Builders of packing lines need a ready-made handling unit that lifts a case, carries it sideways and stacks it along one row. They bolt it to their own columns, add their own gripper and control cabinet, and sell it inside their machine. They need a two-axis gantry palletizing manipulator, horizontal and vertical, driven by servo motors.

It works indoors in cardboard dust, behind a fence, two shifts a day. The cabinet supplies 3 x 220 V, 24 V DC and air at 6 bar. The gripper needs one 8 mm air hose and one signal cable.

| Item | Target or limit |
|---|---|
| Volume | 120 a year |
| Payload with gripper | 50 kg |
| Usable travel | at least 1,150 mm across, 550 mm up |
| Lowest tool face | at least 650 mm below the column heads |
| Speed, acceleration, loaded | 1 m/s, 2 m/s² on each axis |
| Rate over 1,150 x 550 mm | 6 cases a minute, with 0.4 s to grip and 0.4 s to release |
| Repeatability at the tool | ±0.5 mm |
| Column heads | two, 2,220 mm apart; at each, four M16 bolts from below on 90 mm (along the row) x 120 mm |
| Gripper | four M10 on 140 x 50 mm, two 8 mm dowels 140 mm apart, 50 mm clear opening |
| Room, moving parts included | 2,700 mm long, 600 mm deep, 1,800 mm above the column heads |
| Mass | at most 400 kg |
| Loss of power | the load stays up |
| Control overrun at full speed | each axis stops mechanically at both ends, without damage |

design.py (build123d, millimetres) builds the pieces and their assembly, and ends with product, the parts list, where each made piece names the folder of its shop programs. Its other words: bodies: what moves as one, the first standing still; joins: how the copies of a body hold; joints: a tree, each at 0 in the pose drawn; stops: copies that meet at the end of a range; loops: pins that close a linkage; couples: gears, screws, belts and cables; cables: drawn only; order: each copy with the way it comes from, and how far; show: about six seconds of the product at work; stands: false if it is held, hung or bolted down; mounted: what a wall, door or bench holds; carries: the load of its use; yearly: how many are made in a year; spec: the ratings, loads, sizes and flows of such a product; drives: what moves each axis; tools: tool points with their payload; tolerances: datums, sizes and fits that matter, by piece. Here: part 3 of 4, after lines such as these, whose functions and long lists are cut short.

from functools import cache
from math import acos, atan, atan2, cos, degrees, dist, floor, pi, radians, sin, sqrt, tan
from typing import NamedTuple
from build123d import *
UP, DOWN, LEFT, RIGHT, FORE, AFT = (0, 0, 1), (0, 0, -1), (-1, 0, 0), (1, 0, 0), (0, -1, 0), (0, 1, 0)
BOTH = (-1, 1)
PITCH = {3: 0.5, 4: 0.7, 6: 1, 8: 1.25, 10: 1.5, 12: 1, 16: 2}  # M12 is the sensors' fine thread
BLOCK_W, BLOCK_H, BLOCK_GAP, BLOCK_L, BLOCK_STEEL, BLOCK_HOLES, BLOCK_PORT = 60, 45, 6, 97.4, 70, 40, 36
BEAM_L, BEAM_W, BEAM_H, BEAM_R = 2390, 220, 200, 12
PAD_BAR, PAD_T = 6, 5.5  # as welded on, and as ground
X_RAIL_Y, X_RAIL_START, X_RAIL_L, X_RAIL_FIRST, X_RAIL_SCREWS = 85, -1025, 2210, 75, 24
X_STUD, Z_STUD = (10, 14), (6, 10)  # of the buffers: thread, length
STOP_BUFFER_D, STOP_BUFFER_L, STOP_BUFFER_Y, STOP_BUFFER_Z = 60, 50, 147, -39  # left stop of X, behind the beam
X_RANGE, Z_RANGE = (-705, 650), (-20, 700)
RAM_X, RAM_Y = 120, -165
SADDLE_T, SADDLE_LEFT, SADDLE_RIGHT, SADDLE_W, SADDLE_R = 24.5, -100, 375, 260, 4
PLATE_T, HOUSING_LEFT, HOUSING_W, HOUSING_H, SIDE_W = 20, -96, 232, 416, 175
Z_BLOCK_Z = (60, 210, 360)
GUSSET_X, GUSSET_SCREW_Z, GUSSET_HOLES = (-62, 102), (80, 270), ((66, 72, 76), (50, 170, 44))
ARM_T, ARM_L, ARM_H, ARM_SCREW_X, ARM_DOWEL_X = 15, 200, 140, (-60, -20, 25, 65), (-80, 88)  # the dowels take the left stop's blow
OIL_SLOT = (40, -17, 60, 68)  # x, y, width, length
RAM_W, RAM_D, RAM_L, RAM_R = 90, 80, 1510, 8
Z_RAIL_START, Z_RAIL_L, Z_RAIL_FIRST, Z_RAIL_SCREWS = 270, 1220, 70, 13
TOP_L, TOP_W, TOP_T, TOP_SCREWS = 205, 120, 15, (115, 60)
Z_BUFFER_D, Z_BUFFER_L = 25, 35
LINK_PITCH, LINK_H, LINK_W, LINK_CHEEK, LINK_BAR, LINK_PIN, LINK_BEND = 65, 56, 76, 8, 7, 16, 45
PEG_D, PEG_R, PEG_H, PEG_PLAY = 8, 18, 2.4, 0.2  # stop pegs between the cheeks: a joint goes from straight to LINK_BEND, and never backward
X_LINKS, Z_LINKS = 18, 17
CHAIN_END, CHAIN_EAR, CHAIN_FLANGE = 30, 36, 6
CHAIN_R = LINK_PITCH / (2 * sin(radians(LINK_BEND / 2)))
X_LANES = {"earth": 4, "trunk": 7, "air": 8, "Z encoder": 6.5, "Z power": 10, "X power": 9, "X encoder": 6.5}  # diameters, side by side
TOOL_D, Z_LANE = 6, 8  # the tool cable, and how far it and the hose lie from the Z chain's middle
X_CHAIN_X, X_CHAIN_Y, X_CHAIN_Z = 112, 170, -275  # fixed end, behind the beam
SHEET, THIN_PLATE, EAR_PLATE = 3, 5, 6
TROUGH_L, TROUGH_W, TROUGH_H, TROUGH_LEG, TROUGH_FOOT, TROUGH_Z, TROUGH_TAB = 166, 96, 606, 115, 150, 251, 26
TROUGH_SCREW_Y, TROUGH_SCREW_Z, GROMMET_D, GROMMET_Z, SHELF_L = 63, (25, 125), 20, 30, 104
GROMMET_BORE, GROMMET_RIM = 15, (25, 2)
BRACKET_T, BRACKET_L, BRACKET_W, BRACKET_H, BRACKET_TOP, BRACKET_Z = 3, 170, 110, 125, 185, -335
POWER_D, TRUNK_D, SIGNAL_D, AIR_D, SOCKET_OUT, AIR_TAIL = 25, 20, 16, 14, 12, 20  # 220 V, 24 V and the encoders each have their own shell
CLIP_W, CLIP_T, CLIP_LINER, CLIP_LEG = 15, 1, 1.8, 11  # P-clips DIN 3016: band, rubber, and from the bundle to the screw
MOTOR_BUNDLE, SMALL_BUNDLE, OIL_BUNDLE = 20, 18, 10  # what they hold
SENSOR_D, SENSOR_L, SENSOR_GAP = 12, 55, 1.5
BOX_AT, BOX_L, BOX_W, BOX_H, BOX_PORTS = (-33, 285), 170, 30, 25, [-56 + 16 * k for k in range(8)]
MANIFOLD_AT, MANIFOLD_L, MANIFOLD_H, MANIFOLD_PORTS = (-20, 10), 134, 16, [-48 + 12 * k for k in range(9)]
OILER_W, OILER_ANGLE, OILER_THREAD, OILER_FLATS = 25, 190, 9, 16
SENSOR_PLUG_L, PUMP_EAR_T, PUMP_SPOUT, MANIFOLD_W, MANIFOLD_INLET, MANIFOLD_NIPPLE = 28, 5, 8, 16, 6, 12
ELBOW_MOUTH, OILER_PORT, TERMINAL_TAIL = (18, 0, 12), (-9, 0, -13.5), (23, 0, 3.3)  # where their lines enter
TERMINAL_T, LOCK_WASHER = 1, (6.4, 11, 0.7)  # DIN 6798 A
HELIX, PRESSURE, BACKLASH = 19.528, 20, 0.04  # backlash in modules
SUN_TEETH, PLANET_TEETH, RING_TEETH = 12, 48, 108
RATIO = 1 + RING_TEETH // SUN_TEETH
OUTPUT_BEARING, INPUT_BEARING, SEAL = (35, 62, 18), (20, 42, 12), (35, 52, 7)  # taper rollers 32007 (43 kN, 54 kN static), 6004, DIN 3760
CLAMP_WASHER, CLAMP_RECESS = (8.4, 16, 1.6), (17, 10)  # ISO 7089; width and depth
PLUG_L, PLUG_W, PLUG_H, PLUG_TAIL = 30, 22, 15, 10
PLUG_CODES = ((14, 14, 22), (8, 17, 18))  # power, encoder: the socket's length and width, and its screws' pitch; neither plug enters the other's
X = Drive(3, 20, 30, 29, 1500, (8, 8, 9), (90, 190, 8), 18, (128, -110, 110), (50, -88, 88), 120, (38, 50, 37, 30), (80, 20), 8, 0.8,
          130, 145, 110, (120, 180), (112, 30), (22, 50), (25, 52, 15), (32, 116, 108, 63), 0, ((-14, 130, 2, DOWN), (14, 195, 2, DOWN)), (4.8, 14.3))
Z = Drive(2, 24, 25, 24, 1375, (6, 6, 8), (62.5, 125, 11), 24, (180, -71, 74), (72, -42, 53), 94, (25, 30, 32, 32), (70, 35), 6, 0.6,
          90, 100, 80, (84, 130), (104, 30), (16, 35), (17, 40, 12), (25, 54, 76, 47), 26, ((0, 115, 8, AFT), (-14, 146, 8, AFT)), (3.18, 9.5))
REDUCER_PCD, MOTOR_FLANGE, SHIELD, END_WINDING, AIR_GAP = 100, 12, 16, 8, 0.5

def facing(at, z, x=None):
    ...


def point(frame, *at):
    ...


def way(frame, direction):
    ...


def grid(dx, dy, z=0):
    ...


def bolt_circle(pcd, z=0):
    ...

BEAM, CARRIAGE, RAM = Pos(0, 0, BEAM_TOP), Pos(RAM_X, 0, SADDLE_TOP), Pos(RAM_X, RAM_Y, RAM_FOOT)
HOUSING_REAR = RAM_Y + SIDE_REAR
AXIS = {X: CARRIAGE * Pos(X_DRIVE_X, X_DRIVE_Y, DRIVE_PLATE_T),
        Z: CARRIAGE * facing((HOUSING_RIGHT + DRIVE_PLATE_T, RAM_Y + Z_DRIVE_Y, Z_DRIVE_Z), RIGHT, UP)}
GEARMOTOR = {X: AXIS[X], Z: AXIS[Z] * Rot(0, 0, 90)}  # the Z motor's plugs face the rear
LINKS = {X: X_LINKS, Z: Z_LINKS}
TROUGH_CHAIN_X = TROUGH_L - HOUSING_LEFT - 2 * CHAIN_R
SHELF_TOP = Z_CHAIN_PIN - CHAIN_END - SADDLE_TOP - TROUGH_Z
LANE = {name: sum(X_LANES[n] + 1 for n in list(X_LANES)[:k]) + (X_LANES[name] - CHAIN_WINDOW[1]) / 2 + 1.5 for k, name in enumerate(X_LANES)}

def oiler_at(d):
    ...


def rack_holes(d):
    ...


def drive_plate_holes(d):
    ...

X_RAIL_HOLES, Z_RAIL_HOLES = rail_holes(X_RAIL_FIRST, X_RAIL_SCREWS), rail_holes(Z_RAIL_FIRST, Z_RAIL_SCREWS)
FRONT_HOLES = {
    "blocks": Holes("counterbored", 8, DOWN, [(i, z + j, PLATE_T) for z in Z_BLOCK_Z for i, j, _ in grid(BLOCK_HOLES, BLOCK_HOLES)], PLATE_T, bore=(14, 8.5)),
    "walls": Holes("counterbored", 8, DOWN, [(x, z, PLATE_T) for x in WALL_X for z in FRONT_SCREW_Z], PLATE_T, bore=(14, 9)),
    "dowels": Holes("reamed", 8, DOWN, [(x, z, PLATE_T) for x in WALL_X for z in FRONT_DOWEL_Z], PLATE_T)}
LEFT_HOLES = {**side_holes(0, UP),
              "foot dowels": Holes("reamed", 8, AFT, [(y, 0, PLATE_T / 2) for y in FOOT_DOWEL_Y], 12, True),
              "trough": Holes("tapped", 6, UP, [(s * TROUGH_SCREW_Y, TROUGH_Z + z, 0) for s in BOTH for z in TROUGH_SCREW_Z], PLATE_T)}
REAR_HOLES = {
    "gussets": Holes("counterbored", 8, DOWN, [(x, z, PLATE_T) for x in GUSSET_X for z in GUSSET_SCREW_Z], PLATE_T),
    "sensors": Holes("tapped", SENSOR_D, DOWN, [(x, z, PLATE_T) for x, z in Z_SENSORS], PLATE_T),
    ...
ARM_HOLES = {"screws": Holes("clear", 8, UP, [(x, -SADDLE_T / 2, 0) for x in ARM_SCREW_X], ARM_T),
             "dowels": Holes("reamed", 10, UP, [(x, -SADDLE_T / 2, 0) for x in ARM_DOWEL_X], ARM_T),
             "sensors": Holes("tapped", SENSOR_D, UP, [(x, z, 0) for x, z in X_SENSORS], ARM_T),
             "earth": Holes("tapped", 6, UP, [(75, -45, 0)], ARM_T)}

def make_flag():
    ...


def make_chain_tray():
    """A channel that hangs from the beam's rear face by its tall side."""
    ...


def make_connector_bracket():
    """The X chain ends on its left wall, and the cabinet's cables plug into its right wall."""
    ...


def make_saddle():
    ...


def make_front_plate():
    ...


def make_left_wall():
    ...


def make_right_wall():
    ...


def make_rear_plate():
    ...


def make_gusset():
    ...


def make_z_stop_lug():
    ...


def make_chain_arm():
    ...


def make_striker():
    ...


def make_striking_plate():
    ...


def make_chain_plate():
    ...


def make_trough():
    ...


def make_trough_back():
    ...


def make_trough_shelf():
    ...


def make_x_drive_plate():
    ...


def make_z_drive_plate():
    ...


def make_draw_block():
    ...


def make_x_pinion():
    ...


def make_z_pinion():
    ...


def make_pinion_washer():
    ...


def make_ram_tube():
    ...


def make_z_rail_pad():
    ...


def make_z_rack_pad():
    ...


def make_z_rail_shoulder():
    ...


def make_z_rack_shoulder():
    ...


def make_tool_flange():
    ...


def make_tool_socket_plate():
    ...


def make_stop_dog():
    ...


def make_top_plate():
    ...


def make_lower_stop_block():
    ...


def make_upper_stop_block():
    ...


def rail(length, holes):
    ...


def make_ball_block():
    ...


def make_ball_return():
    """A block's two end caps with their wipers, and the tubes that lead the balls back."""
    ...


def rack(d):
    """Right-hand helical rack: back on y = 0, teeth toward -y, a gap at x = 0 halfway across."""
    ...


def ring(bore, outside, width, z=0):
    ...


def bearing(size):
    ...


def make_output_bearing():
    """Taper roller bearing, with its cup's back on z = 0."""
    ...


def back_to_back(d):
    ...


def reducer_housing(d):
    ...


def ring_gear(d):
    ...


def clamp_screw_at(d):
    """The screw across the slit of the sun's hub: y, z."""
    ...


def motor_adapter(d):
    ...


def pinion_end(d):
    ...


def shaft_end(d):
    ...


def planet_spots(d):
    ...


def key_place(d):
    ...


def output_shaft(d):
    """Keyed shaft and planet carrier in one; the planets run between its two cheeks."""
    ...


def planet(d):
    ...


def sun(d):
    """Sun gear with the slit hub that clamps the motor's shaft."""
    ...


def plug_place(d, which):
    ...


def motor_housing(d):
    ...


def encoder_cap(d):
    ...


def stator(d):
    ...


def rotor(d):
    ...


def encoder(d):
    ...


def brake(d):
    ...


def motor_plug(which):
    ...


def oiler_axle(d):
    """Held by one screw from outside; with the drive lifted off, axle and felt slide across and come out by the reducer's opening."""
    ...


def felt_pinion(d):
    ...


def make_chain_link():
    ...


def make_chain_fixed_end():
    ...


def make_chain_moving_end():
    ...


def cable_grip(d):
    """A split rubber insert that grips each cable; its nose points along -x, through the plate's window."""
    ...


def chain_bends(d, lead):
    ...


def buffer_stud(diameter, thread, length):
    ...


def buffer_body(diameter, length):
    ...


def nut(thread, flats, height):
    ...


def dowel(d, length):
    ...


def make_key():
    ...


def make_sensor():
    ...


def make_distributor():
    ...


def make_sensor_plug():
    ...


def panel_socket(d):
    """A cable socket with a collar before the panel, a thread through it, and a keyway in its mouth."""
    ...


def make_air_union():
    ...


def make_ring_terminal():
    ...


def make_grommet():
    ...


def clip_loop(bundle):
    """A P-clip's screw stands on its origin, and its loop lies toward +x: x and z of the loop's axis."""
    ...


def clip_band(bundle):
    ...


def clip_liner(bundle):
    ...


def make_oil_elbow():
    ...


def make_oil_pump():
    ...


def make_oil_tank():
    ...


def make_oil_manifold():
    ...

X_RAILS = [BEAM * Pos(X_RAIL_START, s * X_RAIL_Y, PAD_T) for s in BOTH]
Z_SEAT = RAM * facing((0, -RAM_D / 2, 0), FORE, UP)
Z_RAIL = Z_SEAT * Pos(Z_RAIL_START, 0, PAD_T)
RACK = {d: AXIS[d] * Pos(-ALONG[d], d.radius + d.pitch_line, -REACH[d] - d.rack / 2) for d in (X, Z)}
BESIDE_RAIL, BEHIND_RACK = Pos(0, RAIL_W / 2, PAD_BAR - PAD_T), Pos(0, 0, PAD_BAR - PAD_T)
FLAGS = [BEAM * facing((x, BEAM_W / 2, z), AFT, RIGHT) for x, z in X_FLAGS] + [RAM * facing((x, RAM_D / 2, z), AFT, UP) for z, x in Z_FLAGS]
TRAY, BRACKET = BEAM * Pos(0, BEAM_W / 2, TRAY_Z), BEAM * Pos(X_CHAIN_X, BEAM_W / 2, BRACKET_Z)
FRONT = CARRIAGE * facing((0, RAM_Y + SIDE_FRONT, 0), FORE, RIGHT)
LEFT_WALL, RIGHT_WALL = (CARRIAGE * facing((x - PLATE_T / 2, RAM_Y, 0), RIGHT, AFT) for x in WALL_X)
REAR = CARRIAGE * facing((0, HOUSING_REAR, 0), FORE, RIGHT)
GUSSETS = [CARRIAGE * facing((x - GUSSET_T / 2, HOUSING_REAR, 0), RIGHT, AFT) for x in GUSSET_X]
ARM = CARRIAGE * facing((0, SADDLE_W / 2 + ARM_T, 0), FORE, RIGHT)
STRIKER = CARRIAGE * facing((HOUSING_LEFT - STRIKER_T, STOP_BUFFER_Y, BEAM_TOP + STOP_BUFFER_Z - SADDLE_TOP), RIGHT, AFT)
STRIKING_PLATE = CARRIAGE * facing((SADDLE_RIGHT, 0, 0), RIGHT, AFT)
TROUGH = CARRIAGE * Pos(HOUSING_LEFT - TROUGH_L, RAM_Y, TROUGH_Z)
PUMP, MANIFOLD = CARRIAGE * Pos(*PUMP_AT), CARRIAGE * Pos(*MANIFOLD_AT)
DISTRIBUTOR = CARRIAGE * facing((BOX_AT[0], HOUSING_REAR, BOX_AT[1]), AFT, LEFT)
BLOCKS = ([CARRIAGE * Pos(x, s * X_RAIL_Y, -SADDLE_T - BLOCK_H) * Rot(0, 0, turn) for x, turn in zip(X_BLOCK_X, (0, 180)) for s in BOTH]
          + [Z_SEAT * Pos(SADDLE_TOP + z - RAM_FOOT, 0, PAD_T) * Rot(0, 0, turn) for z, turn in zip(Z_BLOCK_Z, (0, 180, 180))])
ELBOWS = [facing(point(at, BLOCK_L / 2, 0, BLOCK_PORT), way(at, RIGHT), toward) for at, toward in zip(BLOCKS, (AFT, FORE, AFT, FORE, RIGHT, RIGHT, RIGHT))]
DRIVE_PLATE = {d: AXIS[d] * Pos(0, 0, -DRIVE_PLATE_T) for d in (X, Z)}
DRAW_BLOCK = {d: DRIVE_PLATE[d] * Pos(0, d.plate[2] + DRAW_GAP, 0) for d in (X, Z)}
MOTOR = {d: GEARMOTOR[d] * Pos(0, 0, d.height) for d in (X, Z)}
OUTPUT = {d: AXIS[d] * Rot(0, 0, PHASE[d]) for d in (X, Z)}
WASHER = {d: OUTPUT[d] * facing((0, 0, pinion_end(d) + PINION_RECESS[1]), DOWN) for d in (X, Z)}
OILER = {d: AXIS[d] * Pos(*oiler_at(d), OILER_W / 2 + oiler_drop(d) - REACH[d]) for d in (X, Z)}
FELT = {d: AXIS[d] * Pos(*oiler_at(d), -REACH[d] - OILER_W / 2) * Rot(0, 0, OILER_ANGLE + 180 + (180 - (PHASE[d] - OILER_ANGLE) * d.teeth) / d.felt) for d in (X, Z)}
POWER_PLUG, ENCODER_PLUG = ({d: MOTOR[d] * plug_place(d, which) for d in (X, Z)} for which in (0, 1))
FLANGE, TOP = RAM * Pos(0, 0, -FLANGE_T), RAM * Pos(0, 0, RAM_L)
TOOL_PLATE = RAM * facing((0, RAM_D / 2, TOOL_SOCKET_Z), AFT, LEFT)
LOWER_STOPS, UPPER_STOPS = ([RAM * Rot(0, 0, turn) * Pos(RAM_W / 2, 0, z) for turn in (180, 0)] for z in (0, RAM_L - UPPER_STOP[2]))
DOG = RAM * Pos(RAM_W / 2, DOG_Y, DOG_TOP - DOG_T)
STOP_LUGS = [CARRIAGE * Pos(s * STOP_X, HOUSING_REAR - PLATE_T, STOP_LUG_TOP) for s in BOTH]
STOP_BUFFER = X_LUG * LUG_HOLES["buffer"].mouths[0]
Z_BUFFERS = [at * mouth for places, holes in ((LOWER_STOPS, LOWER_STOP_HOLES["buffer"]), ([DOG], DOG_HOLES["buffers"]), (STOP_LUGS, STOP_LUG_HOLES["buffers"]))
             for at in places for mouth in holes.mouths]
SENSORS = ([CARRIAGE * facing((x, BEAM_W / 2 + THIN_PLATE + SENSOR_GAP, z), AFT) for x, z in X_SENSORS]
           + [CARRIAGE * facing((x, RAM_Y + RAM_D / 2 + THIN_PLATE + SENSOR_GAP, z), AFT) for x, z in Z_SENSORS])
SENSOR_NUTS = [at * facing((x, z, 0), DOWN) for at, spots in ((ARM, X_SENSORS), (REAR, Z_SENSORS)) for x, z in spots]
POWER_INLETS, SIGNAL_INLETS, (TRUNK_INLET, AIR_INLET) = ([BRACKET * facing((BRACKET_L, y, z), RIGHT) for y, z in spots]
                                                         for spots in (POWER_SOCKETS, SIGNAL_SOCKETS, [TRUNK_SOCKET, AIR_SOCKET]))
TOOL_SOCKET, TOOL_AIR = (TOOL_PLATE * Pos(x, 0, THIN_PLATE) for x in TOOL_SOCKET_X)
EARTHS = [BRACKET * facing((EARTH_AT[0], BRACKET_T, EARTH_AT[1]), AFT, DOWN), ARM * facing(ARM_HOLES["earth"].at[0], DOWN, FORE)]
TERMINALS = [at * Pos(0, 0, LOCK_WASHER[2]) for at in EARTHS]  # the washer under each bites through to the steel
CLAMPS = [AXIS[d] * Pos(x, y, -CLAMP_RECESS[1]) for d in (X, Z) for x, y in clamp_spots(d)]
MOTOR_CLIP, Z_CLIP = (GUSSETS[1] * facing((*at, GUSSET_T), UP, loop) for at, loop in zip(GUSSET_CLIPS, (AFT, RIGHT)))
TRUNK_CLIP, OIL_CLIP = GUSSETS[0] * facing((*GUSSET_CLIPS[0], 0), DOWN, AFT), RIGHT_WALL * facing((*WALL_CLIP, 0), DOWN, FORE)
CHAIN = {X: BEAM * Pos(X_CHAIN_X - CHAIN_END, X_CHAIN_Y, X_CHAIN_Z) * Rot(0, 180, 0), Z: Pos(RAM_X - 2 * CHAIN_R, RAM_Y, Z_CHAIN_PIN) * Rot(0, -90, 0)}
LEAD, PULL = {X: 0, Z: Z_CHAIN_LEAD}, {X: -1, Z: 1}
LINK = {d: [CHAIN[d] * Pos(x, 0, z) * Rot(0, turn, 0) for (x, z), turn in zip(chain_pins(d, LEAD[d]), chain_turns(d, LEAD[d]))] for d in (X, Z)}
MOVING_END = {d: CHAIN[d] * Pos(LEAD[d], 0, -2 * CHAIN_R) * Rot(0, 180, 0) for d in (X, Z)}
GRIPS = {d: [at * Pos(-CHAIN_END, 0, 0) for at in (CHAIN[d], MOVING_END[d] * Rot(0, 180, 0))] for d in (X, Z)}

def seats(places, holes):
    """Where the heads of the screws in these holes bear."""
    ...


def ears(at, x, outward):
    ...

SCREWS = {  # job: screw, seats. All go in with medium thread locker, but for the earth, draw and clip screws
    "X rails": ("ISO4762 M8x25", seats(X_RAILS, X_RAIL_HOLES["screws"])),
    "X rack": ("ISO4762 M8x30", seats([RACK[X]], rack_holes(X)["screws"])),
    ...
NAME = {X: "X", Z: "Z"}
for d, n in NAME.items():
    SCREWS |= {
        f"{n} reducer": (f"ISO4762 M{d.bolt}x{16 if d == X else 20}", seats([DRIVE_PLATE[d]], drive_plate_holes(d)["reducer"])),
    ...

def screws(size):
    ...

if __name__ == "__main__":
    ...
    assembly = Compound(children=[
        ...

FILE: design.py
        STOP_BUFFER * buffer_body(STOP_BUFFER_D, STOP_BUFFER_L),  # X stop buffer-1
        *[at * rail(X_RAIL_L, X_RAIL_HOLES) for at in X_RAILS],  # X rail
        RACK[X] * rack(X),  # X rack-1
        *[at * make_flag() for at in FLAGS],  # Flag
        TRAY * make_chain_tray(),  # Chain tray-1
        BRACKET * make_connector_bracket(),  # Connector bracket-1
        CARRIAGE * make_saddle(),  # Saddle-1
        *[at * make_ball_block() for at in BLOCKS],  # Ball block
        *[at * make_ball_return() for at in BLOCKS],  # Ball return
        FRONT * make_front_plate(),  # Front plate-1
        LEFT_WALL * make_left_wall(),  # Left wall-1
        RIGHT_WALL * make_right_wall(),  # Right wall-1
        REAR * make_rear_plate(),  # Rear plate-1
        *[at * make_gusset() for at in GUSSETS],  # Gusset
        *[at * make_z_stop_lug() for at in STOP_LUGS],  # Z stop lug
        ARM * make_chain_arm(),  # Chain arm-1
        STRIKER * make_striker(),  # Striker-1
        STRIKING_PLATE * make_striking_plate(),  # Striking plate-1
        MOVING_END[X] * facing((CHAIN_END, 0, 0), RIGHT, UP) * make_chain_plate(),  # Chain plate-1
        TROUGH * make_trough(),  # Trough-1
        TROUGH * make_trough_back(),  # Trough back-1
        TROUGH * Pos(TROUGH_CHAIN_X, 0, SHELF_TOP - EAR_PLATE) * make_trough_shelf(),  # Trough shelf-1
        DRIVE_PLATE[X] * make_x_drive_plate(),  # X drive plate-1
        DRIVE_PLATE[Z] * make_z_drive_plate(),  # Z drive plate-1
        *[DRAW_BLOCK[d] * make_draw_block() for d in (X, Z)],  # Draw block
        OUTPUT[X] * Pos(0, 0, pinion_end(X)) * make_x_pinion(),  # X pinion-1
        OUTPUT[Z] * Pos(0, 0, pinion_end(Z)) * make_z_pinion(),  # Z pinion-1
        *[WASHER[d] * make_pinion_washer() for d in (X, Z)],  # Pinion washer
        *[OUTPUT[d] * key_place(d) * make_key() for d in (X, Z)],  # Key
        GEARMOTOR[X] * reducer_housing(X),  # X reducer housing-1
        GEARMOTOR[X] * ring_gear(X),  # X ring gear-1
        GEARMOTOR[X] * motor_adapter(X),  # X motor adapter-1
        OUTPUT[X] * output_shaft(X),  # X output shaft-1
        *[OUTPUT[X] * Pos(x, y) * planet(X) for x, y in planet_spots(X)],  # X planet
        GEARMOTOR[X] * sun(X),  # X sun-1
        *[AXIS[X] * at * make_output_bearing() for at in back_to_back(X)],  # X output bearing
        AXIS[X] * Pos(0, 0, sum(X.stack[:2])) * bearing(INPUT_BEARING),  # X input bearing-1
        AXIS[X] * Pos(0, 0, -X.nose[1]) * ring(*SEAL),  # X lip seal-1
        MOTOR[X] * motor_housing(X),  # X motor housing-1
        MOTOR[X] * encoder_cap(X),  # X encoder cap-1
        MOTOR[X] * stator(X),  # X stator-1
        MOTOR[X] * rotor(X),  # X rotor-1
        *[MOTOR[X] * Pos(0, 0, z) * bearing(X.bearing) for z in (SHIELD - X.bearing[2], X.body[1] - SHIELD)],  # X motor bearing
        MOTOR[X] * encoder(X),  # X encoder-1
        GEARMOTOR[Z] * reducer_housing(Z),  # Z reducer housing-1
        GEARMOTOR[Z] * ring_gear(Z),  # Z ring gear-1
        GEARMOTOR[Z] * motor_adapter(Z),  # Z motor adapter-1
        OUTPUT[Z] * output_shaft(Z),  # Z output shaft-1
        *[OUTPUT[Z] * Pos(x, y) * planet(Z) for x, y in planet_spots(Z)],  # Z planet
        GEARMOTOR[Z] * sun(Z),  # Z sun-1
        *[AXIS[Z] * at * make_output_bearing() for at in back_to_back(Z)],  # Z output bearing
        AXIS[Z] * Pos(0, 0, sum(Z.stack[:2])) * bearing(INPUT_BEARING),  # Z input bearing-1
        AXIS[Z] * Pos(0, 0, -Z.nose[1]) * ring(*SEAL),  # Z lip seal-1
        MOTOR[Z] * motor_housing(Z),  # Z motor housing-1
        MOTOR[Z] * encoder_cap(Z),  # Z encoder cap-1
        MOTOR[Z] * stator(Z),  # Z stator-1
        MOTOR[Z] * rotor(Z),  # Z rotor-1
        *[MOTOR[Z] * Pos(0, 0, z) * bearing(Z.bearing) for z in (SHIELD - Z.bearing[2], Z.body[1] - SHIELD)],  # Z motor bearing
        MOTOR[Z] * encoder(Z),  # Z encoder-1
        MOTOR[Z] * brake(Z),  # Z brake-1
        *[at * motor_plug(0) for at in POWER_PLUG.values()],  # Power plug
        *[at * motor_plug(1) for at in ENCODER_PLUG.values()],  # Encoder plug
        OILER[X] * oiler_axle(X),  # X oiler axle-1
        FELT[X] * felt_pinion(X),  # X felt pinion-1
        OILER[Z] * oiler_axle(Z),  # Z oiler axle-1
        FELT[Z] * felt_pinion(Z),  # Z felt pinion-1
        RAM * make_ram_tube(),  # Ram tube-1
        Z_SEAT * make_z_rail_pad(),  # Z rail pad-1
        RACK[Z] * Pos(0, 0, -PAD_T) * make_z_rack_pad(),  # Z rack pad-1
        Z_RAIL * BESIDE_RAIL * make_z_rail_shoulder(),  # Z rail shoulder-1
        RACK[Z] * BEHIND_RACK * make_z_rack_shoulder(),  # Z rack shoulder-1
        FLANGE * make_tool_flange(),  # Tool flange-1
        DOG * make_stop_dog(),  # Stop dog-1
        TOOL_PLATE * make_tool_socket_plate(),  # Tool socket plate-1
        TOP * make_top_plate(),  # Top plate-1
        *[at * make_lower_stop_block() for at in LOWER_STOPS],  # Lower stop block
        *[at * make_upper_stop_block() for at in UPPER_STOPS],  # Upper stop block

        *[at * buffer_stud(Z_BUFFER_D, *Z_STUD) for at in Z_BUFFERS],  # Z buffer stud
        *[at * buffer_body(Z_BUFFER_D, Z_BUFFER_L) for at in Z_BUFFERS],  # Z buffer
        Z_RAIL * rail(Z_RAIL_L, Z_RAIL_HOLES),  # Z rail-1
        RACK[Z] * rack(Z),  # Z rack-1
        *[CHAIN[d] * make_chain_fixed_end() for d in (X, Z)],  # Chain fixed end
        *[at * make_chain_link() for d in (X, Z) for at in LINK[d]],  # Chain link
        *[MOVING_END[d] * make_chain_moving_end() for d in (X, Z)],  # Chain moving end
        *[at * cable_grip(X) for at in GRIPS[X]],  # X cable grip
        *[at * cable_grip(Z) for at in GRIPS[Z]],  # Z cable grip
        TROUGH * facing((TROUGH_CHAIN_X, TROUGH_W / 2, GROMMET_Z), AFT) * make_grommet(),  # Grommet-1
        MOTOR_CLIP * clip_band(MOTOR_BUNDLE),  # Motor cable clip-1
        MOTOR_CLIP * clip_liner(MOTOR_BUNDLE),  # Motor cable clip liner-1
        *[at * clip_band(SMALL_BUNDLE) for at in (Z_CLIP, TRUNK_CLIP)],  # Cable clip
        *[at * clip_liner(SMALL_BUNDLE) for at in (Z_CLIP, TRUNK_CLIP)],  # Cable clip liner
        OIL_CLIP * clip_band(OIL_BUNDLE),  # Oil line clip-1
        OIL_CLIP * clip_liner(OIL_BUNDLE),  # Oil line clip liner-1
        *[at * make_sensor() for at in SENSORS],  # Sensor
        *[at * nut(SENSOR_D, 18, 6) for at in SENSOR_NUTS],  # Sensor nut
        DISTRIBUTOR * make_distributor(),  # Distributor-1
        *[DISTRIBUTOR * Pos(0, y, BOX_H) * make_sensor_plug() for y in BOX_PORTS],  # Sensor plug
        *[at * panel_socket(POWER_D) for at in POWER_INLETS],  # Power socket
        *[at * Pos(0, 0, -BRACKET_T - 4) * nut(POWER_D, 30, 4) for at in POWER_INLETS],  # Power socket nut
        *[at * panel_socket(SIGNAL_D) for at in SIGNAL_INLETS + [TOOL_SOCKET]],  # Signal socket
        *[at * Pos(0, 0, -t - 4) * nut(SIGNAL_D, 19, 4) for at, t in zip(SIGNAL_INLETS + [TOOL_SOCKET], [BRACKET_T] * 2 + [THIN_PLATE])],  # Signal socket nut
        TRUNK_INLET * panel_socket(TRUNK_D),  # Trunk socket-1
        TRUNK_INLET * Pos(0, 0, -BRACKET_T - 4) * nut(TRUNK_D, 24, 4),  # Trunk socket nut-1
        *[at * make_air_union() for at in (AIR_INLET, TOOL_AIR)],  # Air union
        *[at * Pos(0, 0, -t - 4) * nut(AIR_D, 17, 4) for at, t in ((AIR_INLET, BRACKET_T), (TOOL_AIR, THIN_PLATE))],  # Air union nut
        *[at * make_ring_terminal() for at in TERMINALS],  # Earth terminal
        *[at * ring(*LOCK_WASHER) for at in EARTHS],  # Toothed lock washer
        *[at * ring(*CLAMP_WASHER) for at in CLAMPS],  # Washer M8
        PUMP * make_oil_pump(),  # Oil pump-1
        PUMP * make_oil_tank(),  # Oil tank-1
        MANIFOLD * make_oil_manifold(),  # Oil manifold-1
        *[at * make_oil_elbow() for at in ELBOWS],  # Oil elbow
        *[at * Pos(0, 0, -12) * dowel(8, 24) for at in seats([LEFT_WALL], LEFT_HOLES["foot dowels"])],  # Dowel 8x24
        *[at * Pos(0, 0, -PLATE_T - 14) * dowel(8, 24) for at in seats([FRONT], FRONT_HOLES["dowels"])],  # Dowel 8x24
        *[at * Pos(0, 0, -12) * dowel(8, 24) for side in ("left", "right") for at in seats([REAR], REAR_HOLES[f"{side} dowels"])],  # Dowel 8x24
        *[at * Pos(0, 0, -30) * dowel(10, 30) for at in seats([ARM], ARM_HOLES["dowels"])],  # Dowel 10x30
        *[at * Pos(0, 0, -40) * dowel(8, 40) for at in seats([RACK[X]], rack_holes(X)["dowel"])],  # Dowel 8x40
        *[at * Pos(0, 0, -35) * dowel(6, 35) for at in seats([RACK[Z]], rack_holes(Z)["dowel"])],  # Dowel 6x35
        *[at * nut(6, 10, 5.2) for at in ears(CHAIN[X], -CHAIN_END - BRACKET_T, LEFT) + [EARTHS[0] * facing((0, 0, -BRACKET_T), DOWN)]],  # Nut M6
        *[at * nut(6, 10, 3.2) for d in (X, Z) for at in seats([DRIVE_PLATE[d]], drive_plate_holes(d)["draw"])],  # Lock nut M6
        *screws("ISO4762 M3x16"),  # Screw M3x16
        *screws("ISO4762 M4x25"),  # Screw M4x25
        *screws("ISO4762 M4x35"),  # Screw M4x35
        *screws("ISO4762 M6x12"),  # Screw M6x12
        *screws("ISO4762 M6x16"),  # Screw M6x16
        *screws("ISO4762 M6x20"),  # Screw M6x20
        *screws("ISO4762 M6x25"),  # Screw M6x25
        *screws("ISO4762 M6x30"),  # Screw M6x30
        *screws("ISO4762 M6x35"),  # Screw M6x35
        *screws("ISO4762 M8x16"),  # Screw M8x16
        *screws("ISO4762 M8x20"),  # Screw M8x20
        *screws("ISO4762 M8x25"),  # Screw M8x25
        *screws("ISO4762 M8x30"),  # Screw M8x30
        *screws("ISO4762 M8x45"),  # Screw M8x45
        *screws("ISO4762 M10x16"),  # Screw M10x16
        *screws("ISO7380 M6x10"),  # Button screw M6x10
        *screws("ISO10642 M4x10"),  # Countersunk screw M4x10
        *screws("ISO10642 M8x25"),  # Countersunk screw M8x25
    ])


# ---- The product
def copies(piece, first=1, last=None):
    return [f"{piece}-{k}" for k in range(first, (last or first) + 1)]


def screw_piece(size):
    standard, thread = size.split()
    return {"ISO4762": "Screw", "ISO7380": "Button screw", "ISO10642": "Countersunk screw"}[standard] + " " + thread


def screwed(*jobs):
    """The copies of the screws that do these jobs."""
    names, count = [], {}
    for job, (size, places) in SCREWS.items():
        count[size] = count.get(size, 0) + len(places)
        if job in jobs:
            names += copies(screw_piece(size), count[size] - len(places) + 1, count[size])
    return names


def thread(male, d, start, end, pitch=None):
    return {"male": male, "d": d, "pitch": pitch or PITCH[d], "from": list(start), "to": list(end)}


def tapped(spots, d, direction, depth, pitch=None):
    return [thread(False, d, at, tuple(Vector(at) + Vector(direction) * depth), pitch) for at in spots]


def made(folder, material="mild steel S235", finish="#e8a428 paint"):
    return {"folder": folder, "material": material, "finish": finish}


def unit(name, parts):
    """The parts of one bought unit: material, finish, grams and threads of each."""
    return {piece: {"bought": name, "material": material, "finish": finish, "grams": grams, **({"threads": threads[0]} if threads else {})}
            for piece, (material, finish, grams, *threads) in parts.items()}


ALUMINIUM, SILVER, GREY, BLACK = "aluminium 6061-T6", "#9c9ca0 anodised", "#77777a anodised", "#1e1e20 paint"
PIECES = {
    **{piece: made(piece.lower().replace(" ", "_")) for piece in (
        "Beam tube", "X rail pad", "X rack pad", "Bulkhead", "Rib", "Foot pad", "X stop lug", "End plate", "Saddle", "Front plate", "Left wall", "Right wall", "Gusset",
        "Z stop lug", "Striker", "Chain plate", "Trough shelf", "Ram tube", "Z rail pad", "Z rack pad", "Tool flange", "Stop dog", "Top plate",
        "X rail shoulder", "X rack shoulder", "Z rail shoulder", "Z rack shoulder")},
    "Rear plate": made("rear_plate") | {"threads": tapped(REAR_HOLES["sensors"].at, SENSOR_D, DOWN, PLATE_T)},
    "Chain arm": made("chain_arm") | {"threads": tapped(ARM_HOLES["sensors"].at, SENSOR_D, UP, ARM_T)},
    "Trough": made("trough", "steel DC01"),
    "Trough back": made("trough_back", "steel DC01"),
    "Chain tray": made("chain_tray", "steel DC01"),
    "Connector bracket": made("connector_bracket", finish="zinc steel"),
    "Flag": made("flag", finish="zinc steel"),
    "Tool socket plate": made("tool_socket_plate", finish="zinc steel"),
    "Striking plate": made("striking_plate", finish="zinc steel"),
    "X drive plate": made("x_drive_plate", ALUMINIUM, GREY),
    "Z drive plate": made("z_drive_plate", ALUMINIUM, SILVER),
    "Draw block": made("draw_block", ALUMINIUM, SILVER),
    "Lower stop block": made("lower_stop_block", ALUMINIUM, GREY),
    "Upper stop block": made("upper_stop_block", ALUMINIUM, GREY),
    "X pinion": made("x_pinion", "case-hardening steel 16MnCr5", "blackened steel"),
    "Z pinion": made("z_pinion", "case-hardening steel 16MnCr5", "blackened steel"),
    "Pinion washer": made("pinion_washer", "steel C45", "blackened steel"),
    **unit("profile rail and carriage 30, standard, 38.7 kN, rail cut and drilled to order", {
        "X rail": ("bearing steel", "ground steel", 4.47 * X_RAIL_L), "Z rail": ("bearing steel", "ground steel", 4.47 * Z_RAIL_L),
        "Ball block": ("bearing steel", "ground steel", 820, tapped(grid(BLOCK_HOLES, BLOCK_HOLES, BLOCK_H), 8, DOWN, 10)),
        "Ball return": ("acetal (POM)", "black plastic", 60, tapped([(BLOCK_L / 2, 0, BLOCK_PORT)], 6, LEFT, 8))}),
    **unit("helical rack, module 3, 29 x 29 x 1500, C45, teeth hardened and ground, drilled to order", {"X rack": ("hardened steel C45", "blackened steel", 8700)}),
    **unit("helical rack, module 2, 24 x 24 x 1375, C45, teeth hardened and ground", {"Z rack": ("hardened steel C45", "blackened steel", 5600)}),
    **unit("polyurethane stop buffer 45 x 40, 120 J, M10 x 14 stud", {
        "X buffer stud": ("steel", "blackened steel", 35, [thread(True, X_STUD[0], (0, 0, 0), (0, 0, -X_STUD[1]))]), "X buffer": ("rubber", "black rubber", 35)}),
    **unit("polyurethane stop buffer 60 x 50, 270 J, M10 x 14 stud", {
        "X stop buffer stud": ("steel", "blackened steel", 53, [thread(True, X_STUD[0], (0, 0, 0), (0, 0, -X_STUD[1]))]), "X stop buffer": ("rubber", "black rubber", 75)}),
    **unit("polyurethane stop buffer 25 x 35, 32 J, M6 x 10 stud", {
        "Z buffer stud": ("steel", "blackened steel", 10, [thread(True, Z_STUD[0], (0, 0, 0), (0, 0, -Z_STUD[1]))]), "Z buffer": ("rubber", "black rubber", 10)}),
    **unit("self-supporting cable chain 42 x 60, pitch 65, radius 85, end brackets with strain relief inserts", {
        "Chain fixed end": ("PA6-GF30", "#252527 plastic", 90), "Chain link": ("PA6-GF30", "#252527 plastic", 95), "Chain moving end": ("PA6-GF30", "#252527 plastic", 90),
        "X cable grip": ("rubber NBR", "black rubber", 48), "Z cable grip": ("rubber NBR", "black rubber", 54)}),
    **unit("keyed servo power plug, angled, 4 + 2 pins, 630 V 28 A, IP65", {"Power plug": ("PA6-GF30", "black plastic", 22)}),
    **unit("keyed servo encoder plug, angled, 9 pins, 60 V 2 A, IP65", {"Encoder plug": ("PA6-GF30", "black plastic", 18)}),
    **unit("inductive proximity sensor M12, flush, 4 mm, 24 V 15 mA PNP, with lead", {"Sensor": ("brass", "nickel", 30, [thread(True, SENSOR_D, (0, 0, 0), (0, 0, SENSOR_L - 6))])}),
    **unit("sensor distributor, 8 M8 ports, 24 V 4 A, IP67, with trunk cable", {"Distributor": ("PBT-GF30", "dark grey plastic", 170, tapped([(0, y, BOX_H) for y in BOX_PORTS], 8, DOWN, 8, 1))}),
    **unit("moulded cable plug M8 A, 4 pins, 30 V 3 A", {"Sensor plug": ("TPU", "black plastic", 6, [thread(True, 8, (0, 0, 0), (0, 0, -6), 1)])}),
    **unit("keyed panel coupler M23, 6 pins, 630 V 28 A, IP67", {
        "Power socket": ("brass", "nickel", 110, [thread(True, POWER_D, (0, 0, 0), (0, 0, -13), 1.5)]), "Power socket nut": ("brass", "nickel", 10, tapped([(0, 0, 0)], POWER_D, UP, 4, 1.5))}),
    **unit("keyed panel coupler M17, 12 pins, 60 V 6 A, IP67", {
        "Trunk socket": ("brass", "nickel", 60, [thread(True, TRUNK_D, (0, 0, 0), (0, 0, -13), 1.5)]), "Trunk socket nut": ("brass", "nickel", 6, tapped([(0, 0, 0)], TRUNK_D, UP, 4, 1.5))}),
    **unit("keyed panel coupler M15, 12 pins, 60 V 4 A, IP67", {
        "Signal socket": ("brass", "nickel", 35, [thread(True, SIGNAL_D, (0, 0, 0), (0, 0, -13), 1.5)]), "Signal socket nut": ("brass", "nickel", 4, tapped([(0, 0, 0)], SIGNAL_D, UP, 4, 1.5))}),
    **unit("push-in bulkhead union, 8 mm tube, 10 bar", {
        "Air union": ("brass", "nickel", 25, [thread(True, AIR_D, (0, 0, 0), (0, 0, -13), 1)]), "Air union nut": ("brass", "nickel", 3, tapped([(0, 0, 0)], AIR_D, UP, 4, 1))}),
    **unit("crimp ring terminal M6, 4 mm2", {"Earth terminal": ("copper", "tin", 2)}),
    **unit("electric oil pump 24 V 12 W, 0.3 l", {"Oil pump": ("aluminium", "dark grey paint", 750), "Oil tank": ("PC", "clear", 300)}),
    **unit("metering oil manifold, 9 outlets for 4 mm line", {"Oil manifold": ("brass", "brass", 260)}),
    **unit("swivel oil elbow M6, 4 mm line", {"Oil elbow": ("brass", "nickel", 7, [thread(True, 6, (0, 0, 0), (0, 0, -5))])}),
    "Grommet": {"bought": "rubber grommet for a 20 mm hole, 20 x 15, 3 mm panel", "material": "rubber", "finish": "black rubber", "grams": 2, "flexible": True},
    "Toothed lock washer": {"bought": "serrated lock washer DIN6798 A 6.4", "material": "spring steel", "finish": "zinc steel", "grams": 0.35},
    "Key": {"bought": "parallel key DIN6885 A 8 x 7 x 40, steel C45", "material": "steel C45", "finish": "bright steel", "grams": 17},
    "Washer M8": {"bought": "ISO7089 M8", "finish": "blackened steel"},
    "Sensor nut": {"bought": "ISO4035 M12x1"},
    "Nut M6": {"bought": "ISO4032 M6"},
    "Lock nut M6": {"bought": "ISO4035 M6"},
    **{f"Dowel {size}": {"bought": f"ISO2338 {size}"} for size in ("8x24", "8x40", "6x35", "10x30")},
    **{screw_piece(size): {"bought": size, "finish": "blackened steel"} for size, _ in SCREWS.values()},
}
for piece, bundle, grams in (("Motor cable clip", MOTOR_BUNDLE, (13, 3)), ("Cable clip", SMALL_BUNDLE, (12, 3)), ("Oil line clip", OIL_BUNDLE, (8, 2))):
    PIECES |= unit(f"rubber-lined P-clip DIN 3016, {bundle} mm, band {CLIP_W}, M6", {
        piece: ("steel", "zinc steel", grams[0]), f"{piece} liner": ("rubber NBR", "black rubber", grams[1])})
MOTORS = {X: "AC servo motor, 130 frame, 220 V 1.5 kW 8 A, 4.8 N m, 14.3 N m peak, 3000 rpm, 17-bit absolute encoder, IP65",
          Z: "AC servo motor, 90 frame, 220 V 1 kW 6 A, 3.18 N m, 9.5 N m peak, 3000 rpm, 5000 rpm top, 17-bit absolute encoder, 24 V 6 N m spring brake, IP65"}
GRAMS = {"part": ("housing", "ring", "adapter", "shaft", "planet", "sun", "frame", "cap", "stator", "rotor", "bearing"),
         "X": (1100, 2100, 1500, 1300, 270, 350, 1700, 250, 3400, 2600, 130),
         "Z": (550, 850, 700, 1000, 65, 210, 750, 140, 1450, 1000, 65)}
for d, n in NAME.items():
    grams, (hub_y, hub_z) = dict(zip(GRAMS["part"], GRAMS[n])), clamp_screw_at(d)
    sockets = [tapped([point(plug_place(d, which), s * PLUG_CODES[which][2] / 2, 0, 0) for s in BOTH], 3, RIGHT, 6) for which in (0, 1)]
    PIECES |= unit(f"inline planetary reducer, {120 if d == X else 90} frame, 10:1, 5 arcmin, {200 if d == X else 100} N m, taper roller output bearings, long keyed 25 shaft", {
        f"{n} reducer housing": ("aluminium", SILVER, grams["housing"], tapped(bolt_circle(REDUCER_PCD), d.bolt, UP, 14)),
        f"{n} ring gear": ("hardened steel", "blackened steel" if d == X else "nickel", grams["ring"]),
        f"{n} motor adapter": ("aluminium", SILVER, grams["adapter"], tapped(bolt_circle(d.motor_pcd, d.height), d.bolt, DOWN, 17)),
        f"{n} output shaft": ("hardened steel", "ground steel", grams["shaft"], tapped([(0, 0, shaft_end(d))], 8, UP, 19)),
        f"{n} planet": ("hardened steel", "ground steel", grams["planet"]),
        f"{n} sun": ("hardened steel", "ground steel", grams["sun"], tapped([(0.75, hub_y, hub_z)], 6, RIGHT, 14)),
        f"{n} output bearing": ("bearing steel", "ground steel", 220),
        f"{n} input bearing": ("bearing steel", "ground steel", 70),
        f"{n} lip seal": ("rubber NBR", "black rubber", 12)})
    PIECES |= unit(MOTORS[d], {
        f"{n} motor housing": ("aluminium", BLACK, grams["frame"], sockets[0]),
        f"{n} encoder cap": ("aluminium", BLACK, grams["cap"], sockets[1]),
        f"{n} stator": ("electrical steel and copper", "copper", grams["stator"]),
        f"{n} rotor": ("steel", "ground steel", grams["rotor"]),
        f"{n} motor bearing": ("bearing steel", "ground steel", grams["bearing"]),
        f"{n} encoder": ("PBT-GF30", "dark grey plastic", 70),
        **({f"{n} brake": ("steel", "zinc steel", 700)} if d.brake else {})})
    PIECES |= unit(f"felt oiling pinion, module {d.module}, {d.felt} teeth, with axle", {
        f"{n} oiler axle": ("steel", "zinc steel", 70, tapped([(0, 0, 0)], 6, DOWN, OILER_THREAD)), f"{n} felt pinion": ("felt", "#d9d2bd felt", 15)})


def reducer_parts(n):
    return [f"{n} {part}-1" for part in ("reducer housing", "ring gear", "motor adapter", "input bearing", "lip seal")] + copies(f"{n} output bearing", 1, 2)


def motor_parts(n):
    return [f"{n} {part}-1" for part in ("motor housing", "encoder cap", "stator", "encoder")] + copies(f"{n} motor bearing", 1, 2) + (["Z brake-1"] if n == "Z" else [])


def buffers(n, first, last):
    return copies(f"{n} buffer stud", first, last) + copies(f"{n} buffer", first, last)


def blocks(first, last):
    return copies("Ball block", first, last) + copies("Ball return", first, last)


def clip(piece, k=1):
    return [f"{piece}-{k}", f"{piece} liner-{k}"]


def link_name(d, k):
    return f"Chain link-{k + 1 + (X_LINKS if d == Z else 0)}"


BODIES = {
    "beam": ["Beam tube-1"],
    "carriage": ["Saddle-1", "Front plate-1", "Left wall-1", "Right wall-1", "Rear plate-1", "Chain arm-1", "Striker-1", "Striking plate-1", "Chain plate-1", "Trough-1", "Trough back-1", "Trough shelf-1", "Grommet-1",
                 "X drive plate-1", "Z drive plate-1", "X oiler axle-1", "Z oiler axle-1", "Chain fixed end-2", "Z cable grip-1", "Distributor-1", "Earth terminal-2", "Toothed lock washer-2",
                 "Oil pump-1", "Oil tank-1", "Oil manifold-1", *blocks(1, 7), *buffers("Z", 5, 8), *reducer_parts("X"), *reducer_parts("Z"), *motor_parts("X"), *motor_parts("Z"),
                 *clip("Motor cable clip"), *clip("Cable clip"), *clip("Cable clip", 2), *clip("Oil line clip"),
                 *[c for piece, count in (("Gusset", 2), ("Z stop lug", 2), ("Draw block", 2), ("Power plug", 2), ("Encoder plug", 2), ("Sensor", 6), ("Sensor nut", 6), ("Sensor plug", 8),
                                          ("Oil elbow", 7), ("Dowel 8x24", 10), ("Dowel 10x30", 2), ("Lock nut M6", 4), ("Washer M8", 8)) for c in copies(piece, 1, count)],
                 *screwed("X blocks", "wall feet", "left wall", "right wall", "gusset backs", "gusset toes", "stop lugs", "front plate", "Z blocks", "arm", "arm earth",
                          "X chain moving", "trough", "Z chain fixed", "distributor", "pump", "manifold", "motor clips", "trunk clips", "oil clips", "striking plate",
                          *[f"{n} {job}" for n in "XZ" for job in ("oiler", "reducer", "clamps", "draw block", "draw", "motor", "plugs")])],
    "ram": ["Ram tube-1", "Z rail pad-1", "Z rack pad-1", "Z rail shoulder-1", "Z rack shoulder-1", "Tool flange-1", "Stop dog-1", "Tool socket plate-1", "Top plate-1", "Z rail-1", "Z rack-1",
            "Signal socket-3", "Signal socket nut-3", "Air union-2", "Air union nut-2", *buffers("Z", 1, 4), *copies("Flag", 4, 6),
            *copies("Lower stop block", 1, 2), *copies("Upper stop block", 1, 2), "Dowel 6x35-1",
            *screwed("Z rail", "Z rack", "Z flags", "top plate", "tool plate", "Z chain moving", *[job for job in SCREWS if job.endswith(" stop")])],
}
JOINTS = [{"name": "X", "type": "slide", "on": "beam", "moves": "carriage", "at": point(CARRIAGE, 0, 0, -SADDLE_T), "axis": RIGHT, "range": X_RANGE},
          {"name": "Z", "type": "slide", "on": "carriage", "moves": "ram", "at": point(CARRIAGE, 0, RAM_Y, Z_BLOCK_Z[1]), "axis": UP, "range": Z_RANGE}]
COUPLES, LOOPS, JOINT_PLAY = [], [], degrees(PEG_PLAY / PEG_R)
for k, (d, n) in enumerate(NAME.items(), 1):
    holder, mover = ("beam", "carriage") if d == X else ("carriage", "ram")
    spinning = [(f"{n} pinion", "carriage", OUTPUT[d] * Pos(0, 0, d.stack[0] / 2), [f"{n} pinion-1", f"{n} output shaft-1", f"Key-{k}", f"Pinion washer-{k}", *screwed(f"{n} pinion")]),
                (f"{n} rotor", "carriage", MOTOR[d], [f"{n} rotor-1", f"{n} sun-1", *screwed(f"{n} hub")]),
                (f"{n} oiler", "carriage", FELT[d] * Pos(0, 0, OILER_W / 2), [f"{n} felt pinion-1"]),
                *[(f"{n} planet {i}", f"{n} pinion", OUTPUT[d] * Pos(x, y, d.stack[0] + 20), [f"{n} planet-{i}"]) for i, (x, y) in enumerate(planet_spots(d), 1)]]
    for name, on, at, members in spinning:
        BODIES[name] = members
        JOINTS.append({"name": name, "type": "hinge", "on": on, "moves": name, "at": point(at, 0, 0, 0), "axis": way(at, UP)})
    COUPLES += [{"follows": f"{n} pinion", "drive": n, "ratio": -PULL[d] * degrees(1 / d.radius), "between": [f"{n} pinion-1", f"{n} rack-1"]},
                {"follows": f"{n} rotor", "drive": f"{n} pinion", "ratio": RATIO, "between": [f"{n} sun-1", f"{n} output shaft-1"], "unit": True},
                {"follows": f"{n} oiler", "drive": f"{n} pinion", "ratio": -d.teeth / d.felt, "between": [f"{n} felt pinion-1", f"{n} pinion-1"]},
                *[{"follows": f"{n} planet {i}", "drive": f"{n} pinion", "ratio": -RING_TEETH / PLANET_TEETH, "between": [f"{n} planet-{i}", f"{n} output shaft-1"], "unit": True} for i in (1, 2, 3)]]
    for i, (at, bend) in enumerate(zip(LINK[d] + [MOVING_END[d]], chain_bends(d, LEAD[d]) + [0])):
        BODIES[f"{n} link {i}"] = [link_name(d, i)] if i < LINKS[d] else [f"Chain moving end-{k}", f"{n} cable grip-2"]
        JOINTS.append({"name": f"{n} link {i}", "type": "hinge", "on": f"{n} link {i - 1}" if i else holder, "moves": f"{n} link {i}",
                       "at": point(at, 0, 0, 0), "axis": AFT, "range": [round(-bend - JOINT_PLAY, 2), round(LINK_BEND - bend + JOINT_PLAY, 2)], "limp": True})
    LOOPS += [{"between": [f"{n} link {LINKS[d]}", mover], "at": point(seat, 0, 0, -CHAIN_FLANGE / 2), "axis": way(seat, UP)} for seat in SCREWS[f"{n} chain moving"][1]]


def put(names, direction, travel=60, **more):
    return {"put": [names] if isinstance(names, str) else names, "from": direction, "travel": travel, **more}


def snug(names, aside, direction):
    """Laid on its seat, then pushed across against its shoulder."""
    return {"put": [names] if isinstance(names, str) else names, "path": [[2 * v for v in aside], [60 * v for v in direction]]}


def tighten(*jobs, travel=60):
    return [put(screwed(job), way(SCREWS[job][1][0], UP), travel) for job in jobs]


def group(name, first, *steps):
    return {"group": name, "steps": [{"put": [first] if isinstance(first, str) else first}, *steps]}


def fit_drive(d, k):
    """The oiler goes in by the reducer's opening. Reducer, plate and pinion go together on the bench; the pinion's helix turns as it enters the mesh."""
    n, out, back, (x, y) = NAME[d], way(AXIS[d], UP), way(AXIS[d], DOWN), oiler_at(d)
    return [{"put": [f"{n} oiler axle-1", f"{n} felt pinion-1"], "path": [way(AXIS[d], (-x, -y - 6, 0)), way(AXIS[d], (0, 0, 120))]}, *tighten(f"{n} oiler"),
            group(f"{n} drive", reducer_parts(n) + [f"{n} output shaft-1", f"{n} sun-1", *copies(f"{n} planet", 1, 3)],
                  put(f"{n} drive plate-1", back, 130), *tighten(f"{n} reducer"), put(f"Key-{k}", way(OUTPUT[d], RIGHT), 20),
                  put(f"{n} pinion-1", back, 70), put(f"Pinion washer-{k}", back), *tighten(f"{n} pinion")),
            put(f"@{n} drive", out, 110, lead=-2 * pi * d.radius / tan(radians(HELIX)), at=point(AXIS[d], 0, 0, 0)),
            put(f"Draw block-{k}", out), *tighten(f"{n} draw block"), put(copies("Lock nut M6", 2 * k - 1, 2 * k), out, 20), *tighten(f"{n} draw"),
            put(copies("Washer M8", 4 * k - 3, 4 * k), out, 20), *tighten(f"{n} clamps"),
            put(motor_parts(n) + [f"{n} rotor-1"], out, 70), *tighten(f"{n} motor", travel=240), *tighten(f"{n} hub", travel=100),
            put([f"Power plug-{k}", f"Encoder plug-{k}"], way(GEARMOTOR[d], LEFT), 15), *tighten(f"{n} plugs")]


ORDER = [
    {"put": ["Beam tube-1"]}, put(copies("X rail pad", 1, 2) + ["X rack pad-1"], UP), put(copies("X rail shoulder", 1, 2) + ["X rack shoulder-1"], UP),
    put("Rib-1", LEFT, 200), put("Rib-2", RIGHT, 200), put("Bulkhead-1", LEFT), put("Bulkhead-2", RIGHT),
    put(copies("Foot pad", 1, 2), DOWN), put("X stop lug-1", AFT),
    # Each rack is screwed against its shoulder first; its pin hole is then drilled and reamed through the rack's own
    snug(copies("X rail", 1, 2), FORE, UP), *tighten("X rails"), snug("X rack-1", FORE, UP), *tighten("X rack"), put("Dowel 8x40-1", UP),
    put(copies("Flag", 1, 3), AFT), *tighten("X flags"), put(buffers("X stop", 1, 1), RIGHT),
    put(blocks(1, 4), LEFT, 1500), put(copies("Oil elbow", 3, 4), LEFT, 20), put(copies("Oil elbow", 1, 2), RIGHT, 20),
    put("End plate-1", LEFT), put("End plate-2", RIGHT), *tighten("left end", "right end"), put(buffers("X", 1, 2), RIGHT), put(buffers("X", 3, 4), LEFT),
    snug("Saddle-1", AFT, UP), *tighten("X blocks"),
    # The housing, a matched set, grows from its left wall, plate by plate on its dowels, so that none has to fit between two others
    group("left wall", "Left wall-1", put(copies("Dowel 8x24", 1, 2), DOWN)), put("@left wall", UP),
    group("rear plate", "Rear plate-1", put(copies("Dowel 8x24", 7, 8), LEFT), put(copies("Dowel 8x24", 9, 10), RIGHT),
          put(copies("Z stop lug", 1, 2), FORE), *tighten("stop lugs"), put(buffers("Z", 5, 8), UP, 20), put(copies("Sensor", 4, 6), AFT), put(copies("Sensor nut", 4, 6), AFT),
          put("Distributor-1", AFT), *tighten("distributor"), put(copies("Sensor plug", 1, 8), AFT), put(copies("Gusset", 1, 2), AFT), *tighten("gusset backs")),
    put("@rear plate", RIGHT), *tighten("left wall"),
    group("right wall", "Right wall-1", put(clip("Oil line clip"), LEFT), *tighten("oil clips")),
    put("@right wall", RIGHT), *tighten("right wall"), put(copies("Dowel 8x24", 3, 6), FORE),
    group("front plate", "Front plate-1", snug(blocks(5, 7), RIGHT, AFT), *tighten("Z blocks"), put("Oil elbow-5", UP, 8), put(copies("Oil elbow", 6, 7), DOWN, 8)),
    put("@front plate", FORE), *tighten("front plate", "wall feet", "gusset toes"),
    group("ram", "Ram tube-1", put("Z rail pad-1", FORE), put("Z rack pad-1", RIGHT), put("Z rail shoulder-1", FORE), put("Z rack shoulder-1", RIGHT),
          put("Stop dog-1", RIGHT), put("Tool flange-1", DOWN),
          snug("Z rail-1", RIGHT, FORE), *tighten("Z rail"), snug("Z rack-1", AFT, RIGHT), *tighten("Z rack"), put("Dowel 6x35-1", RIGHT),
          put(copies("Flag", 4, 6), AFT), *tighten("Z flags"), put("Lower stop block-1", LEFT), put("Lower stop block-2", RIGHT), *tighten("left lower stop", "right lower stop"),
          put(buffers("Z", 1, 4), UP, 12)),
    # The ram is hoisted up into the blocks, its rail pushing out their transport keepers; once its top is on, it rests on the buffers
    put("@ram", DOWN, 800),
    group("top plate", "Top plate-1", put(copies("Upper stop block", 1, 2), DOWN), *tighten("top plate")),
    put("@top plate", UP, 80), *tighten("left upper stop", "right upper stop"),
    put(clip("Motor cable clip"), RIGHT), put(clip("Cable clip"), RIGHT), put(clip("Cable clip", 2), LEFT), *tighten("motor clips", "trunk clips"),
    *fit_drive(Z, 2), *fit_drive(X, 1),
    put("Striking plate-1", RIGHT), *tighten("striking plate"),
    put("Oil manifold-1", UP), *tighten("manifold"), put(["Oil pump-1", "Oil tank-1"], UP, 400), *tighten("pump"),
    group("trough", "Trough-1", put("Trough shelf-1", AFT, 100), put("Trough back-1", AFT), put("Grommet-1", AFT, 10), put(["Chain fixed end-2", "Z cable grip-1"], UP, 560), *tighten("Z chain fixed")),
    put("@trough", LEFT), *tighten("trough"), put(["Chain moving end-2", "Z cable grip-2"], UP), *tighten("Z chain moving"),
    put("Chain tray-1", AFT, 120), *tighten("tray"),
    group("arm", "Chain arm-1", put("Chain plate-1", AFT), put("Striker-1", LEFT), put(copies("Sensor", 1, 3), AFT), put(copies("Sensor nut", 1, 3), AFT),
          put("Toothed lock washer-2", AFT), put("Earth terminal-2", AFT), *tighten("arm earth"), put(["Chain moving end-1", "X cable grip-2"], LEFT), *tighten("X chain moving")),
    put("@arm", AFT, 100), *tighten("arm"), put(copies("Dowel 10x30", 1, 2), AFT),
    group("bracket", "Connector bracket-1", put("Toothed lock washer-1", AFT), put("Earth terminal-1", AFT), *tighten("beam earth"), put("Nut M6-3", FORE),
          put(["Chain fixed end-1", "X cable grip-1"], LEFT), *tighten("X chain fixed"),
          put(copies("Nut M6", 1, 2), RIGHT, 20), put(copies("Power socket", 1, 2) + copies("Signal socket", 1, 2) + ["Trunk socket-1", "Air union-1"], RIGHT),
          put(copies("Power socket nut", 1, 2) + copies("Signal socket nut", 1, 2) + ["Trunk socket nut-1", "Air union nut-1"], LEFT)),
    put("@bracket", RIGHT, 120), *tighten("bracket"),
    *[{"put": [link_name(d, k)], "in_place": "opened"} for d in (X, Z) for k in range(LINKS[d])],
    group("tool plate", "Tool socket plate-1", put(["Signal socket-3", "Air union-2"], AFT), put(["Signal socket nut-3", "Air union nut-2"], FORE)),
    put("@tool plate", AFT), *tighten("tool plate"),
]


def show(*stations):
    slack = {X: (0, 1, X_LINKS - 1), Z: range(4)}
    moves = []
    for start, end in zip(((0, 0), *stations), stations):
        count = round(max(abs(b - a) for a, b in zip(start, end)) / LINK_PITCH)
        for step in range(1, count + 1):
            move = {}
            for (d, n), a, b in zip(NAME.items(), start, end):
                move[n] = a + (b - a) * step / count
                bends = zip(chain_bends(d, LEAD[d]), chain_bends(d, LEAD[d] + PULL[d] * move[n]))
                move |= {f"{n} link {i}": round(now - drawn, 2) for i, (drawn, now) in enumerate(bends) if i not in slack[d]}
            moves.append({"move": move, "seconds": 0.07, "steady": True})
        if end[1] < start[1]:
            moves.append({"move": move, "seconds": 0.4})
    return moves


# ---- Cables and oil lines
LEAD_D, OIL_D, BEND = 3, 4, 3.5  # BEND: radius, in diameters
RISER_X, OIL_RISER_X, TOOL_BEND_Y = 45, 82, -12


def run(body, frame, d, *corners):
    """Straight runs between these corners, bent round each."""
    spots = [Vector(point(frame, *corner)) for corner in corners]
    ways = [(b - a).normalized() for a, b in zip(spots, spots[1:])]
    marks = [(spots[0], ways[0])]
    for corner, before, after in zip(spots[1:], ways, ways[1:]):
        back = BEND * d * tan(radians(before.get_angle(after) / 2))
        marks += [(corner - before * back, before), (corner + after * back, after)]
    return [[body, [round(v, 2) for v in at], [round(v, 3) for v in heading]] for at, heading in marks + [(spots[-1], ways[-1])]]


def on_carriage(frame, *at):
    return point(CARRIAGE.inverse() * frame, *at)


def in_chain(d, y):
    return [[f"{NAME[d]} link {i}", point(at, LINK_PITCH / 2, y, 0), way(at, RIGHT)] for i, at in enumerate(LINK[d])]


def from_socket(spot, tail):
    return [(BRACKET_L - tail, *spot), (BRACKET_L - tail - 20, *spot)]


def into_plug(plug, *corner):
    """The last corner before a motor's plug, at this height, and the plug's tail."""
    x, y, z = on_carriage(plug, PLUG_L / 2 + PLUG_TAIL, 0, PLUG_H / 2)
    return [(x, y, *corner), (x, y, z)]


def via_x_chain(name, start, *corners):
    """From the connector bracket through the X chain, and up behind the arm to these corners."""
    d, y = X_LANES[name], X_CHAIN_Y + LANE[name]
    window, leaves = (y - BEAM_W / 2, X_CHAIN_Z - BRACKET_Z), on_carriage(MOVING_END[X], CHAIN_END / 2, LANE[name], 0)
    return (run("beam", BRACKET, d, *start, (20, *window), (-CHAIN_END / 2, *window)) + in_chain(X, LANE[name])
            + run("carriage", CARRIAGE, d, leaves, (RISER_X, y, leaves[2]), *corners))


def in_clip(at, bundle, d, angle):
    """Where a cable lies against a clip's liner; at 0 degrees it is furthest from the plate, and at 90 from the screw."""
    (x, z), aside = clip_loop(bundle), (bundle - d) / 2
    return on_carriage(at, x + aside * sin(radians(angle)), 0, z + aside * cos(radians(angle)))


def by_motor_clip(name, angle, rise_y):
    """From the X chain over the saddle's rear edge, and through the clip on the right gusset to where it rises."""
    x, _, z = in_clip(MOTOR_CLIP, MOTOR_BUNDLE, X_LANES[name], angle)
    return [(x, Y[name], z), (x, rise_y, z)]


def to_z_motor(name, angles, level):
    """Through both clips on the right gusset, and out between the two drives at this level."""
    x, y, _ = in_clip(Z_CLIP, SMALL_BUNDLE, X_LANES[name], angles[1])
    return [*by_motor_clip(name, angles[0], y), (x, y, level), (230, Z_MOTOR_Y, level)]


def by_trunk_clip(name, angle, behind_y):
    """From the X chain over the saddle's rear edge, behind the left gusset and through its clip."""
    x, _, z = in_clip(TRUNK_CLIP, SMALL_BUNDLE, X_LANES[name], angle)
    return [(RISER_X, Y[name], z), (x, behind_y, z), (x, 10, z)]

def to_trough(d, side, y, z):
    """Round the left gusset, in by the grommet and up through the shelf."""
    x, lane, level, shelf = -2 * CHAIN_R, RAM_Y + side * Z_LANE, TROUGH_Z + GROMMET_Z, TROUGH_Z + SHELF_TOP
    aside = x + side * (GROMMET_BORE - d - 0.4) / 2
    return [(aside, y, z), (aside, -60, level), (aside, lane, level), (x, lane, shelf - 20), (x, lane, shelf + CHAIN_END / 2)]


def down_the_ram(d, side, socket, tail):
    x, y, z = point(RAM.inverse() * socket, 0, 0, -tail)
    return in_chain(Z, side * Z_LANE) + run("ram", RAM, d, (0, side * Z_LANE, RAM_L + TOP_T + CHAIN_END / 2), (0, side * Z_LANE, 300), (x, TOOL_BEND_Y, 130), (x, TOOL_BEND_Y, z), (x, y, z))


def cable(d, finish, through):
    return {"d": d, "finish": finish, "through": through}


def lead(d, port, reach, *corners):
    """From a plug of the distributor."""
    x, y, z = on_carriage(DISTRIBUTOR, 0, BOX_PORTS[port], BOX_H + SENSOR_PLUG_L)
    return run("carriage", CARRIAGE, d, (x, y, z), (x, y + reach, z), *corners)


def to_x_sensor(k, x, y, z):
    """Over the left gusset, down to its clip, and behind the arm."""
    (side, _, level), port, reach = in_clip(TRUNK_CLIP, SMALL_BUNDLE, LEAD_D, 70 + 25 * k), 6 - k, 26 - 6 * k
    _, over, top = on_carriage(DISTRIBUTOR, 0, BOX_PORTS[port], BOX_H + SENSOR_PLUG_L + reach)
    return lead(LEAD_D, port, reach, (side, over, top), (side, 35, level), (side, 110, level), (x, y + 14, level), (x, y + 14, z), (x, y, z))


def oil_line(outlet, height, *corners):
    x, y, z = on_carriage(MANIFOLD, 0, MANIFOLD_PORTS[outlet], MANIFOLD_H + MANIFOLD_NIPPLE)
    return cable(OIL_D, "white plastic", run("carriage", CARRIAGE, OIL_D, (x, y, z), (x, y, height), *corners))


def oil_down(outlet, fitting):
    """Through the saddle's slot, and under it to a fitting."""
    (x, y, z), lane = fitting, MANIFOLD_AT[1] + MANIFOLD_PORTS[outlet]
    turn = [] if abs(x - OIL_SLOT[0]) < OIL_D or abs(y - lane) < OIL_D else [(x, lane, z)]
    return oil_line(outlet, 46, (OIL_SLOT[0], lane, 46), (OIL_SLOT[0], lane, z), *turn, fitting)


def oil_up(outlet, level, *corners):
    """Up behind the rear plate, and in by its window at this level."""
    y = HOUSING_REAR + 6 * outlet - 14
    return oil_line(outlet, 62, (OIL_RISER_X, y, 62), (OIL_RISER_X, y, level), (OIL_RISER_X, HOUSING_REAR - PLATE_T - 8, level), *corners)


def to_z_block(outlet, level, angle, mouth):
    """Through the clip on the right wall, clear of rack and pinion, and on in the housing's front corner."""
    x, y, z = in_clip(OIL_CLIP, OIL_BUNDLE, OIL_D, angle)
    return oil_up(outlet, level, (x, y + 20, z), (x, y - 25, z), (x, *mouth[1:]), mouth)


Y = {name: X_CHAIN_Y + y for name, y in LANE.items()}
Z_MOTOR_Y, X_ENCODER_Y = on_carriage(POWER_PLUG[Z], 0, 0, PLUG_H / 2)[1], on_carriage(ENCODER_PLUG[X], 0, 0, 0)[1]
SENSOR_TAILS = [on_carriage(at, 0, 0, SENSOR_L) for at in SENSORS]
ELBOW_MOUTHS = [on_carriage(at, *ELBOW_MOUTH) for at in ELBOWS]
OILER_MOUTH = {d: on_carriage(OILER[d], *OILER_PORT) for d in (X, Z)}
EARTH_TAILS = [point(BRACKET.inverse() * TERMINALS[0], *TERMINAL_TAIL), on_carriage(TERMINALS[1], *TERMINAL_TAIL)]
X_CHAIN_LEVEL = on_carriage(MOVING_END[X], 0, 0, 0)[2]
GUSSET_EYE = on_carriage(GUSSETS[0], *GUSSET_HOLES[0][:2], 0)[1:]  # the trunk goes through the middle of this hole
